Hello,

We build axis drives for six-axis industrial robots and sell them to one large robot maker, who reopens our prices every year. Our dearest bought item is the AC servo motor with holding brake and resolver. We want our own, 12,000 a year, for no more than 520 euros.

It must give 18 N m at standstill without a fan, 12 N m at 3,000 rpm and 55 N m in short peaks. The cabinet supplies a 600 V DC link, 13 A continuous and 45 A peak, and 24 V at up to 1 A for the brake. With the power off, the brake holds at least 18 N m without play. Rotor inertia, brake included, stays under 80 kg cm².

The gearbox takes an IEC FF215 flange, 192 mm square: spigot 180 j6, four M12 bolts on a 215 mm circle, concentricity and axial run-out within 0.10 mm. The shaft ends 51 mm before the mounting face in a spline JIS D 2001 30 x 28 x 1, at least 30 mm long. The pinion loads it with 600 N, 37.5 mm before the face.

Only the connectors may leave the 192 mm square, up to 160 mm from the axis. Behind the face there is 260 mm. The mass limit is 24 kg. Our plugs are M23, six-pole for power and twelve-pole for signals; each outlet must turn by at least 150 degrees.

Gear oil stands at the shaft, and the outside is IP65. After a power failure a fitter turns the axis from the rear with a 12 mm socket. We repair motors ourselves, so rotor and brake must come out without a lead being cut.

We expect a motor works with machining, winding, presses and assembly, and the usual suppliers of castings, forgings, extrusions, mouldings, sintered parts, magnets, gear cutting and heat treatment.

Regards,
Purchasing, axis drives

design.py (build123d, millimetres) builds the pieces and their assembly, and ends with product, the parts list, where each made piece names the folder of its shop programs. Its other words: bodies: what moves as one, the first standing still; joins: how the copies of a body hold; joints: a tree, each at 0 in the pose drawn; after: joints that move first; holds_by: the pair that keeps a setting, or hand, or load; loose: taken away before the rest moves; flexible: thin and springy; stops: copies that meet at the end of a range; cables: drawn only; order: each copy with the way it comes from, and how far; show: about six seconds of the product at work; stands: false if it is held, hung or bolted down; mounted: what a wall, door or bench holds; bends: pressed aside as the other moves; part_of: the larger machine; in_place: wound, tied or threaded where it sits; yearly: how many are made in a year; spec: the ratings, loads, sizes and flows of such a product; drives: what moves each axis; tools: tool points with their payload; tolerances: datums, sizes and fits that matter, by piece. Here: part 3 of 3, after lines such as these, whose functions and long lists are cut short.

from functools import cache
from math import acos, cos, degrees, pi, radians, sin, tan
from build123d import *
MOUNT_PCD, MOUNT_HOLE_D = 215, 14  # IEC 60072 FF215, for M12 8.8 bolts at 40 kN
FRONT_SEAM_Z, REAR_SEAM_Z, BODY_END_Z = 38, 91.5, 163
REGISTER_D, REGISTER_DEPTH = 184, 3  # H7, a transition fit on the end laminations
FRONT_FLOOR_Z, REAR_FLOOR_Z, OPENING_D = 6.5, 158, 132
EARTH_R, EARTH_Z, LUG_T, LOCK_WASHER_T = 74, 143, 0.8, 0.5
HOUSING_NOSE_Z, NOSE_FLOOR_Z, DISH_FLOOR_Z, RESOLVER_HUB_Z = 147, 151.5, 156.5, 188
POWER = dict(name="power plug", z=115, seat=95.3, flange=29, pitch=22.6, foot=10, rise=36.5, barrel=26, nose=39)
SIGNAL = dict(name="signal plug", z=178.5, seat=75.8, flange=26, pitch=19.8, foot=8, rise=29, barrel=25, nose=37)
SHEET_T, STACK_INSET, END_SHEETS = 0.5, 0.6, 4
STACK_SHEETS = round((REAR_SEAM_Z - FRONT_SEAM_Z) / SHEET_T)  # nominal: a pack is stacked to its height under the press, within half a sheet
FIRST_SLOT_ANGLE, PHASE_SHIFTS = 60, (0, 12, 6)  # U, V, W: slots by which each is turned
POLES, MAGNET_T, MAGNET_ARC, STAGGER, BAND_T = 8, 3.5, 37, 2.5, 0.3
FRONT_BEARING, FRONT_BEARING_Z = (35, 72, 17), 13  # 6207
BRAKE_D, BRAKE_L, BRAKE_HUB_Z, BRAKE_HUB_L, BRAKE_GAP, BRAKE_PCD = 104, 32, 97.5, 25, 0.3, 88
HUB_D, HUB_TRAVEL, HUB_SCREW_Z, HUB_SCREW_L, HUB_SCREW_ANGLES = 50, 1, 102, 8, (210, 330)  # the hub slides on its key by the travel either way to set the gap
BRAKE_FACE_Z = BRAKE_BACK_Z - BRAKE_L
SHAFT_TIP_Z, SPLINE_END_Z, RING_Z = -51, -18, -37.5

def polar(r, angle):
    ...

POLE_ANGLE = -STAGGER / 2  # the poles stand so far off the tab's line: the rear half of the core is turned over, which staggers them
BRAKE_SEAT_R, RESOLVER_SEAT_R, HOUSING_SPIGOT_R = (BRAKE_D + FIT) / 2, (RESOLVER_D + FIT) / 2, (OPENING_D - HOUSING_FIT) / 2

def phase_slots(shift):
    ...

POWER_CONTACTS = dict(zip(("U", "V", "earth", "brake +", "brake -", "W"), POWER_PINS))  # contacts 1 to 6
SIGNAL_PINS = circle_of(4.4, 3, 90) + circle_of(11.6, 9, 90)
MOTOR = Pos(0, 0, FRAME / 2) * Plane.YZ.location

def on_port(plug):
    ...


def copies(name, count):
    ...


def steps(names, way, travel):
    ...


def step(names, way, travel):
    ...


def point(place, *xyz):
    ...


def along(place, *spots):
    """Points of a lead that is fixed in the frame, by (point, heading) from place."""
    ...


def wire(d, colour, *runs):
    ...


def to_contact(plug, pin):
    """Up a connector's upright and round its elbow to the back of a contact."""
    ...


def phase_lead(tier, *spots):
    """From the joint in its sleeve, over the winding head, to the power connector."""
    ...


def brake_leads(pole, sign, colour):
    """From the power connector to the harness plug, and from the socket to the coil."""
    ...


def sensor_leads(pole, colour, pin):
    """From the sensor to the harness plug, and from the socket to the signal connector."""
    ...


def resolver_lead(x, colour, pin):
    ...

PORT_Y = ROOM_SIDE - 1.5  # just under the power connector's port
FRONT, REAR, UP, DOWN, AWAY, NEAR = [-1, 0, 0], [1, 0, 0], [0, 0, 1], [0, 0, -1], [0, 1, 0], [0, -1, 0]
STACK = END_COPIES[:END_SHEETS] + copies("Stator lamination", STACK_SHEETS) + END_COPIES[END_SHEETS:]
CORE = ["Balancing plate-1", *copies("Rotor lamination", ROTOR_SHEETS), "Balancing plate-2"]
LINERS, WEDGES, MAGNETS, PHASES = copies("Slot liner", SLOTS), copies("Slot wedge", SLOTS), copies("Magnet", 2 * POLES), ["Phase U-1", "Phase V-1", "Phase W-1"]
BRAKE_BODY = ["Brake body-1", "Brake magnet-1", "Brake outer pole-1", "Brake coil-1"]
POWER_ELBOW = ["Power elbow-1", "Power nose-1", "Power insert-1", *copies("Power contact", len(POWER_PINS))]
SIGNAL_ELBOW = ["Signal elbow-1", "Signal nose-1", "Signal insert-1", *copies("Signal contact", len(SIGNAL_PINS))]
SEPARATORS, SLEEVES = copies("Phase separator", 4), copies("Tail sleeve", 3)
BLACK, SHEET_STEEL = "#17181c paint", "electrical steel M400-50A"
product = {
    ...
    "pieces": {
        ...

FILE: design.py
        "Lid screw": {"bought": "ISO4762 M4x10", "finish": BLACK},
        "Power screw": {"bought": "ISO4762 M3x14", "finish": BLACK},
        "Signal screw": {"bought": "ISO4762 M3x12", "finish": BLACK},
    },
    "bodies": {
        "frame": ["Front shield-1"],
        "rotor": ["Shaft-1", "Front bearing inner-1", *CORE, *MAGNETS, "Rotor band-1", "Key-1", "Brake hub-1", "Brake spring-1", *copies("Hub screw", 2),
                  "Support ring-1", "Rear bearing inner-1", "Bearing circlip-1", "Resolver key-1", "Resolver rotor-1", "Resolver nut-1"],
        "transport ring": ["Shaft O-ring-1"],
        "armature": ["Brake armature-1"],
        POWER["name"]: [*POWER_ELBOW, "Swivel O-ring-1"],
        SIGNAL["name"]: [*SIGNAL_ELBOW, "Swivel O-ring-2", "Dust cap-1"],
    },
    "joins": [
        *[[a, b, "glue"] for a, b in zip(STACK, STACK[1:])],  # the impregnating resin seals the interlocked pack
        *[["Earth pin-1", part, "press"] for part in ("Front shield-1", *copies("Stator lamination", STACK_SHEETS), "Rear shield-1")],
        # Flange sealant shuts these two seams, and the tie screws hold them
        ["Front shield-1", STACK[END_SHEETS], "glue"], ["Rear shield-1", STACK[-END_SHEETS - 1], "glue"],
        *[[liner, STACK[0], "glue"] for liner in LINERS],
        *[[phase, parts[slot], "glue"] for phase, shift in zip(PHASES, PHASE_SHIFTS) for slot in phase_slots(shift) for parts in (LINERS, WEDGES)],
        *[[paper, PHASES[k // 2], "glue"] for k, paper in enumerate(SEPARATORS)],
        *[[sleeve, phase, "glue"] for sleeve, phase in zip(SLEEVES, PHASES)],
        *[["Star link-1", phase, "solder"] for phase in PHASES],
        ["Temperature sensor-1", "Phase W-1", "glue"],  # laced into the winding head before the resin, and drawn on top of it
        *[[disc, "Shaft-1", "press"] for disc in CORE[1:-1]],
        [CORE[0], CORE[1], "glue"], [CORE[-1], CORE[-2], "glue"],  # cured with the magnets; the holes that balance each rotor are left out
        *[[magnet, CORE[1 if k < POLES else -2], "glue"] for k, magnet in enumerate(MAGNETS)],
        *[["Rotor band-1", magnet, "glue"] for magnet in MAGNETS],
        *[[part, "Shaft-1", "press"] for part in ("Front bearing inner-1", "Rear bearing inner-1")],
        ["Brake dowel-1", "Rear housing-1", "press"],
        ["Lead grommet-1", "Rear housing-1", "press"],
        ["Shaft seal-1", "Front shield-1", "press"],
        ["Resolver nut-1", "Shaft-1", "glue"],  # thread-locker
        ["Dust cap-1", "Signal nose-1", "press"],
        *[[label, "Rear shield-1", "glue"] for label in copies("Warning label", 2)],
        ["Rating label-1", "Lid-1", "glue"],
    ],
    "joints": [
        {"name": "rotor", "type": "hinge", "on": "frame", "moves": "rotor", "at": point(MOTOR, 0, 0, FRONT_BEARING_Z), "axis": REAR, "after": {"brake": BRAKE_GAP}},
        {"name": "brake", "type": "slide", "on": "rotor", "moves": "armature", "at": point(MOTOR, 0, 0, BRAKE_FACE_Z), "axis": FRONT, "range": [0, BRAKE_GAP],
         "holds_by": ["Brake armature-1", "Brake outer pole-1"]},  # the magnet shuts it; the coil cancels the field, and the flat spring opens it
        # Each connector is swivelled by hand toward its cable, and set by its lock screw
        *[{"name": plug["name"], "type": "hinge", "on": "frame", "moves": plug["name"], "at": point(on_port(plug), 0, 0, plug["foot"]), "axis": DOWN, "range": swivel, "holds_by": pair}
          for plug, swivel, pair in ((POWER, [-45, 225], ["Lock screw-1", "Power elbow-1"]), (SIGNAL, [0, 180], ["Lock screw-2", "Signal elbow-1"]))],
        # The red ring comes off with the transport wrap; the pinion then takes the whole spline
        {"name": "transport ring", "type": "slide", "on": "rotor", "moves": "transport ring", "at": point(MOTOR, 0, 0, RING_Z), "axis": FRONT, "range": [0, 20], "loose": True},
    ],
    "bends": [["Brake spring-1", "Brake armature-1"]],
    "stops": [{"joint": "brake", "at": 0, "between": ["Brake armature-1", "Brake outer pole-1"]}],
    "drives": [{"joint": "rotor", "by": ["Phase U-1", "Magnet-1"], "rated": 12, "peak": 55, "speed": 18000, "brake": True}],  # 1.6 N m/A, 3,000 rpm
    "tools": [{"on": "Shaft-1", "at": point(MOTOR, 0, 0, SHAFT_TIP_Z), "payload_kg": 0}],
    # Supplies, all from the robot's cabinet, which holds their fuses and trips on current and on winding temperature.
    # Its stop circuit cuts the inverter and the 24 V, and the brake then shuts:
    #   inverter, 600 V DC link, 8 A rated, 11 A at stall, 37 A peak -> power contacts 1 (U), 2 (V), 6 (W) -> 1.5 mm2 ETFE leads -> sleeved tails of the phases -> star link
    #   protective earth -> power contact 3 -> 1.5 mm2 green and yellow lead -> lug under its own screw in the rear shield -> earth pin -> every stator sheet and the front shield
    #   brake output, 24 V DC 0.9 A -> power contacts 4 (+) and 5 (-) -> 0.5 mm2 leads -> harness poles 3 and 4 -> brake coil
    #   resolver converter, 7 V 10 kHz 60 mA -> signal contacts 4 to 9 -> excitation, sine and cosine pairs -> resolver stator
    #   temperature input, 2 mA -> signal contacts 10 and 11 -> harness poles 1 and 2 -> KTY84 on the rear winding head
    "cables": [
        phase_lead(0, ((18, 71, 122.5), (-1, 0.8, 0.1)), ((5, 84, 119.5), (-0.6, 1, -0.3))),
        phase_lead(1, ((0, 78.5, 125.7), (0, 1, -0.1)), ((0, PORT_Y, 120.8), (0, 1, -0.2))),
        phase_lead(2, ((-28, 67, 133), (1, 0.7, -0.1)), ((-5, 84, 119.5), (0.5, 1, -0.3))),
        wire(2.2, "#8fb82a", along(MOTOR, ((-7.5, EARTH_R, EARTH_Z - 10), (0, 0, -1)), ((-3, PORT_Y, 121.3), (0.1, 1, -0.15))), to_contact(POWER, POWER_CONTACTS["earth"])),
        *brake_leads(2, "+", "red"), *brake_leads(3, "-", "blue"),
        *[resolver_lead(1.2 * (k - 2.5), colour, SIGNAL_PINS[3 + k]) for k, colour in enumerate(("white", "brown", "red", "black", "yellow", "blue"))],
        *sensor_leads(0, "orange", SIGNAL_PINS[9]), *sensor_leads(1, "grey", SIGNAL_PINS[10]),
    ],
    "order": [
        {"group": "stator", "steps": [
            {"put": STACK[:1]}, *steps(STACK[1:], REAR, 5), step(["Earth pin-1"], REAR, 70), step(LINERS, REAR, 70),
            # Each phase is wound on a former and drawn in through the slots' mouths
            {"put": PHASES[:1], "in_place": "wound"}, step(SEPARATORS[:1], FRONT, 30), step(SEPARATORS[1:2], REAR, 30),
            {"put": PHASES[1:2], "in_place": "wound"}, step(SEPARATORS[2:3], FRONT, 30), step(SEPARATORS[3:], REAR, 30),
            {"put": PHASES[2:], "in_place": "wound"}, step(WEDGES, REAR, 100), step([*SLEEVES, "Star link-1", "Temperature sensor-1"], REAR, 20)]},
        # Bearing and brake are built into the rear housing on the bench, each on its pilot and the dowel; the brake's leads go through the window to the harness socket
        {"group": "rear housing", "steps": [
            {"put": ["Rear housing-1"]}, step(["Housing O-ring-1", "Brake dowel-1"], FRONT, 20), step(["Rear bearing inner-1", "Rear bearing outer-1"], FRONT, 30),
            step(["Bearing retainer-1"], FRONT, 20), step(BRAKE_BODY, FRONT, 20), step(copies("Brake screw", 4), REAR, 60)]},
        {"group": "rotor", "steps": [
            {"put": ["Shaft-1"]}, *steps(CORE[:-1], REAR, 190),  # the sheets are stacked on a keyed mandrel and pressed on as one pack
            *[step([magnet], [0, *polar(1, POLE_ANGLE + k * 360 / POLES + k // POLES * STAGGER)], 20) for k, magnet in enumerate(MAGNETS)], step(CORE[-1:], REAR, 130),
            {"put": ["Rotor band-1"], "in_place": "wound"},
            step(["Front bearing inner-1", "Front bearing outer-1"], FRONT, 90), step(["Key-1", "Resolver key-1"], UP, 50),
            step(["Brake hub-1", "Brake spring-1", "Brake armature-1"], REAR, 130), step(["Support ring-1"], REAR, 80),
            step(["@rear housing"], REAR, 110), step(["Bearing circlip-1"], REAR, 60),  # a sleeve through the resolver's seat presses on the bearing's inner ring
            # The gap now lies open all round. With the brake released and the preload on the shaft, the hub is slid up to three 0.3 feelers and locked.
            *[step([screw], [0, *polar(1, angle)], 50) for screw, angle in zip(copies("Hub screw", 2), HUB_SCREW_ANGLES)]]},
        {"group": "rear shield", "steps": [
            {"put": ["Rear shield-1"]}, *steps(["Earth lug-1", "Lock washer-1", "Earth screw-1", "Harness tie-1", "Harness screw-1"], FRONT, 70)]},
        {"group": "power elbow", "steps": [{"put": POWER_ELBOW}, step(["Swivel O-ring-1"], DOWN, 10)]},
        {"group": "signal elbow", "steps": [{"put": SIGNAL_ELBOW}, step(["Swivel O-ring-2"], DOWN, 10)]},
        {"group": "lid", "steps": [{"put": ["Lid-1"]}, step(["Lid O-ring-1"], FRONT, 20)]},
        {"group": "cap", "steps": [{"put": ["Cap-1"]}, step(["Cap O-ring-1"], FRONT, 20)]},
        {"put": ["Front shield-1"]},
        step(["@stator"], REAR, 40), step(["@rear shield"], REAR, 50), step(copies("Tie screw", 4), REAR, 150),
        # The power connector is wired through the empty rear opening. Its leads are drawn taut and laced to the winding head, and the harness is shut in its tie.
        step(["Connector O-ring-1"], UP, 20), step(["Power flange-1"], UP, 30), step(copies("Power screw", 4), UP, 30), step(["@power elbow"], UP, 30), step(["Lock screw-1"], REAR, 10),
        # The rotor is guided in on a fixture. 80 short of home the harness plug is passed through the window, and its spare length is drawn out with it.
        step(["Wave spring-1"], REAR, 170), step(["@rotor"], REAR, 230), step(copies("Housing screw", 4), REAR, 60),
        step(["Lead grommet-1"], REAR, 60), step(["Harness socket-1", "Harness plug-1"], REAR, 20), step(["Harness screw-2"], REAR, 20),
        step(["Resolver stator-1", "Resolver rotor-1"], REAR, 55), step(["Resolver nut-1"], REAR, 30),
        step(["Connector O-ring-2"], UP, 20), step(["Signal flange-1"], UP, 30), step(copies("Signal screw", 4), UP, 30), step(["@signal elbow"], UP, 30), step(["Lock screw-2"], REAR, 10),
        # Commutation zero: the brake is released, 5 A of direct current from U to V and W holds the rotor on a pole, and the resolver's stator
        # is turned the last few degrees until its sine is nil and its cosine positive. It is then clamped and sealed with lacquer.
        step(["Resolver clamp-1"], REAR, 30), step(copies("Clamp screw", 3), REAR, 30), step(["Dust cap-1"], AWAY, 20),
        step(["@lid"], REAR, 40), step(copies("Lid screw", 4), REAR, 30), step(["@cap"], REAR, 20),
        step(["Shaft seal-1"], FRONT, 70), step(["Shaft O-ring-1"], FRONT, 30), step(["Warning label-1"], AWAY, 10), step(["Warning label-2"], NEAR, 10), step(["Rating label-1"], REAR, 10),
    ],
    # The three registers between the bearings keep the shaft square to the flange
    "tolerances": {"Front shield": {"features": [{"at": [REGISTER_D / 2, 0, FRONT_SEAM_Z - REGISTER_DEPTH / 2], "size": "H7"}]},
                   "Rear shield": {"features": [{"at": [REGISTER_D / 2, 0, REAR_SEAM_Z + REGISTER_DEPTH / 2], "size": "H7"}, {"at": [OPENING_D / 2, 0, NOSE_FLOOR_Z], "size": "H7"}]},
                   "Rear housing": {"features": [{"at": [HOUSING_SPIGOT_R, 0, NOSE_FLOOR_Z], "size": "js6"}]}},
    "show": [{"move": {"brake": BRAKE_GAP}, "seconds": 0.5}, {"move": {"rotor": 720}, "seconds": 2.5}, {"move": {"rotor": 0}, "seconds": 2.5}, {"move": {"brake": 0}, "seconds": 0.5}],
    "spec": {"grams": 21500, "volts": 400, "watts": 3800, "ip": 65, "mates": [["Front shield-1", f"PCD {MOUNT_PCD}"]],
             "loads": [{"joint": "rotor", "newton_metres": 55}, {"on": "Shaft-1", "newtons": 600, "way": [0, 0, -1], "at": point(MOTOR, 0, 0, RING_Z)}]},
}
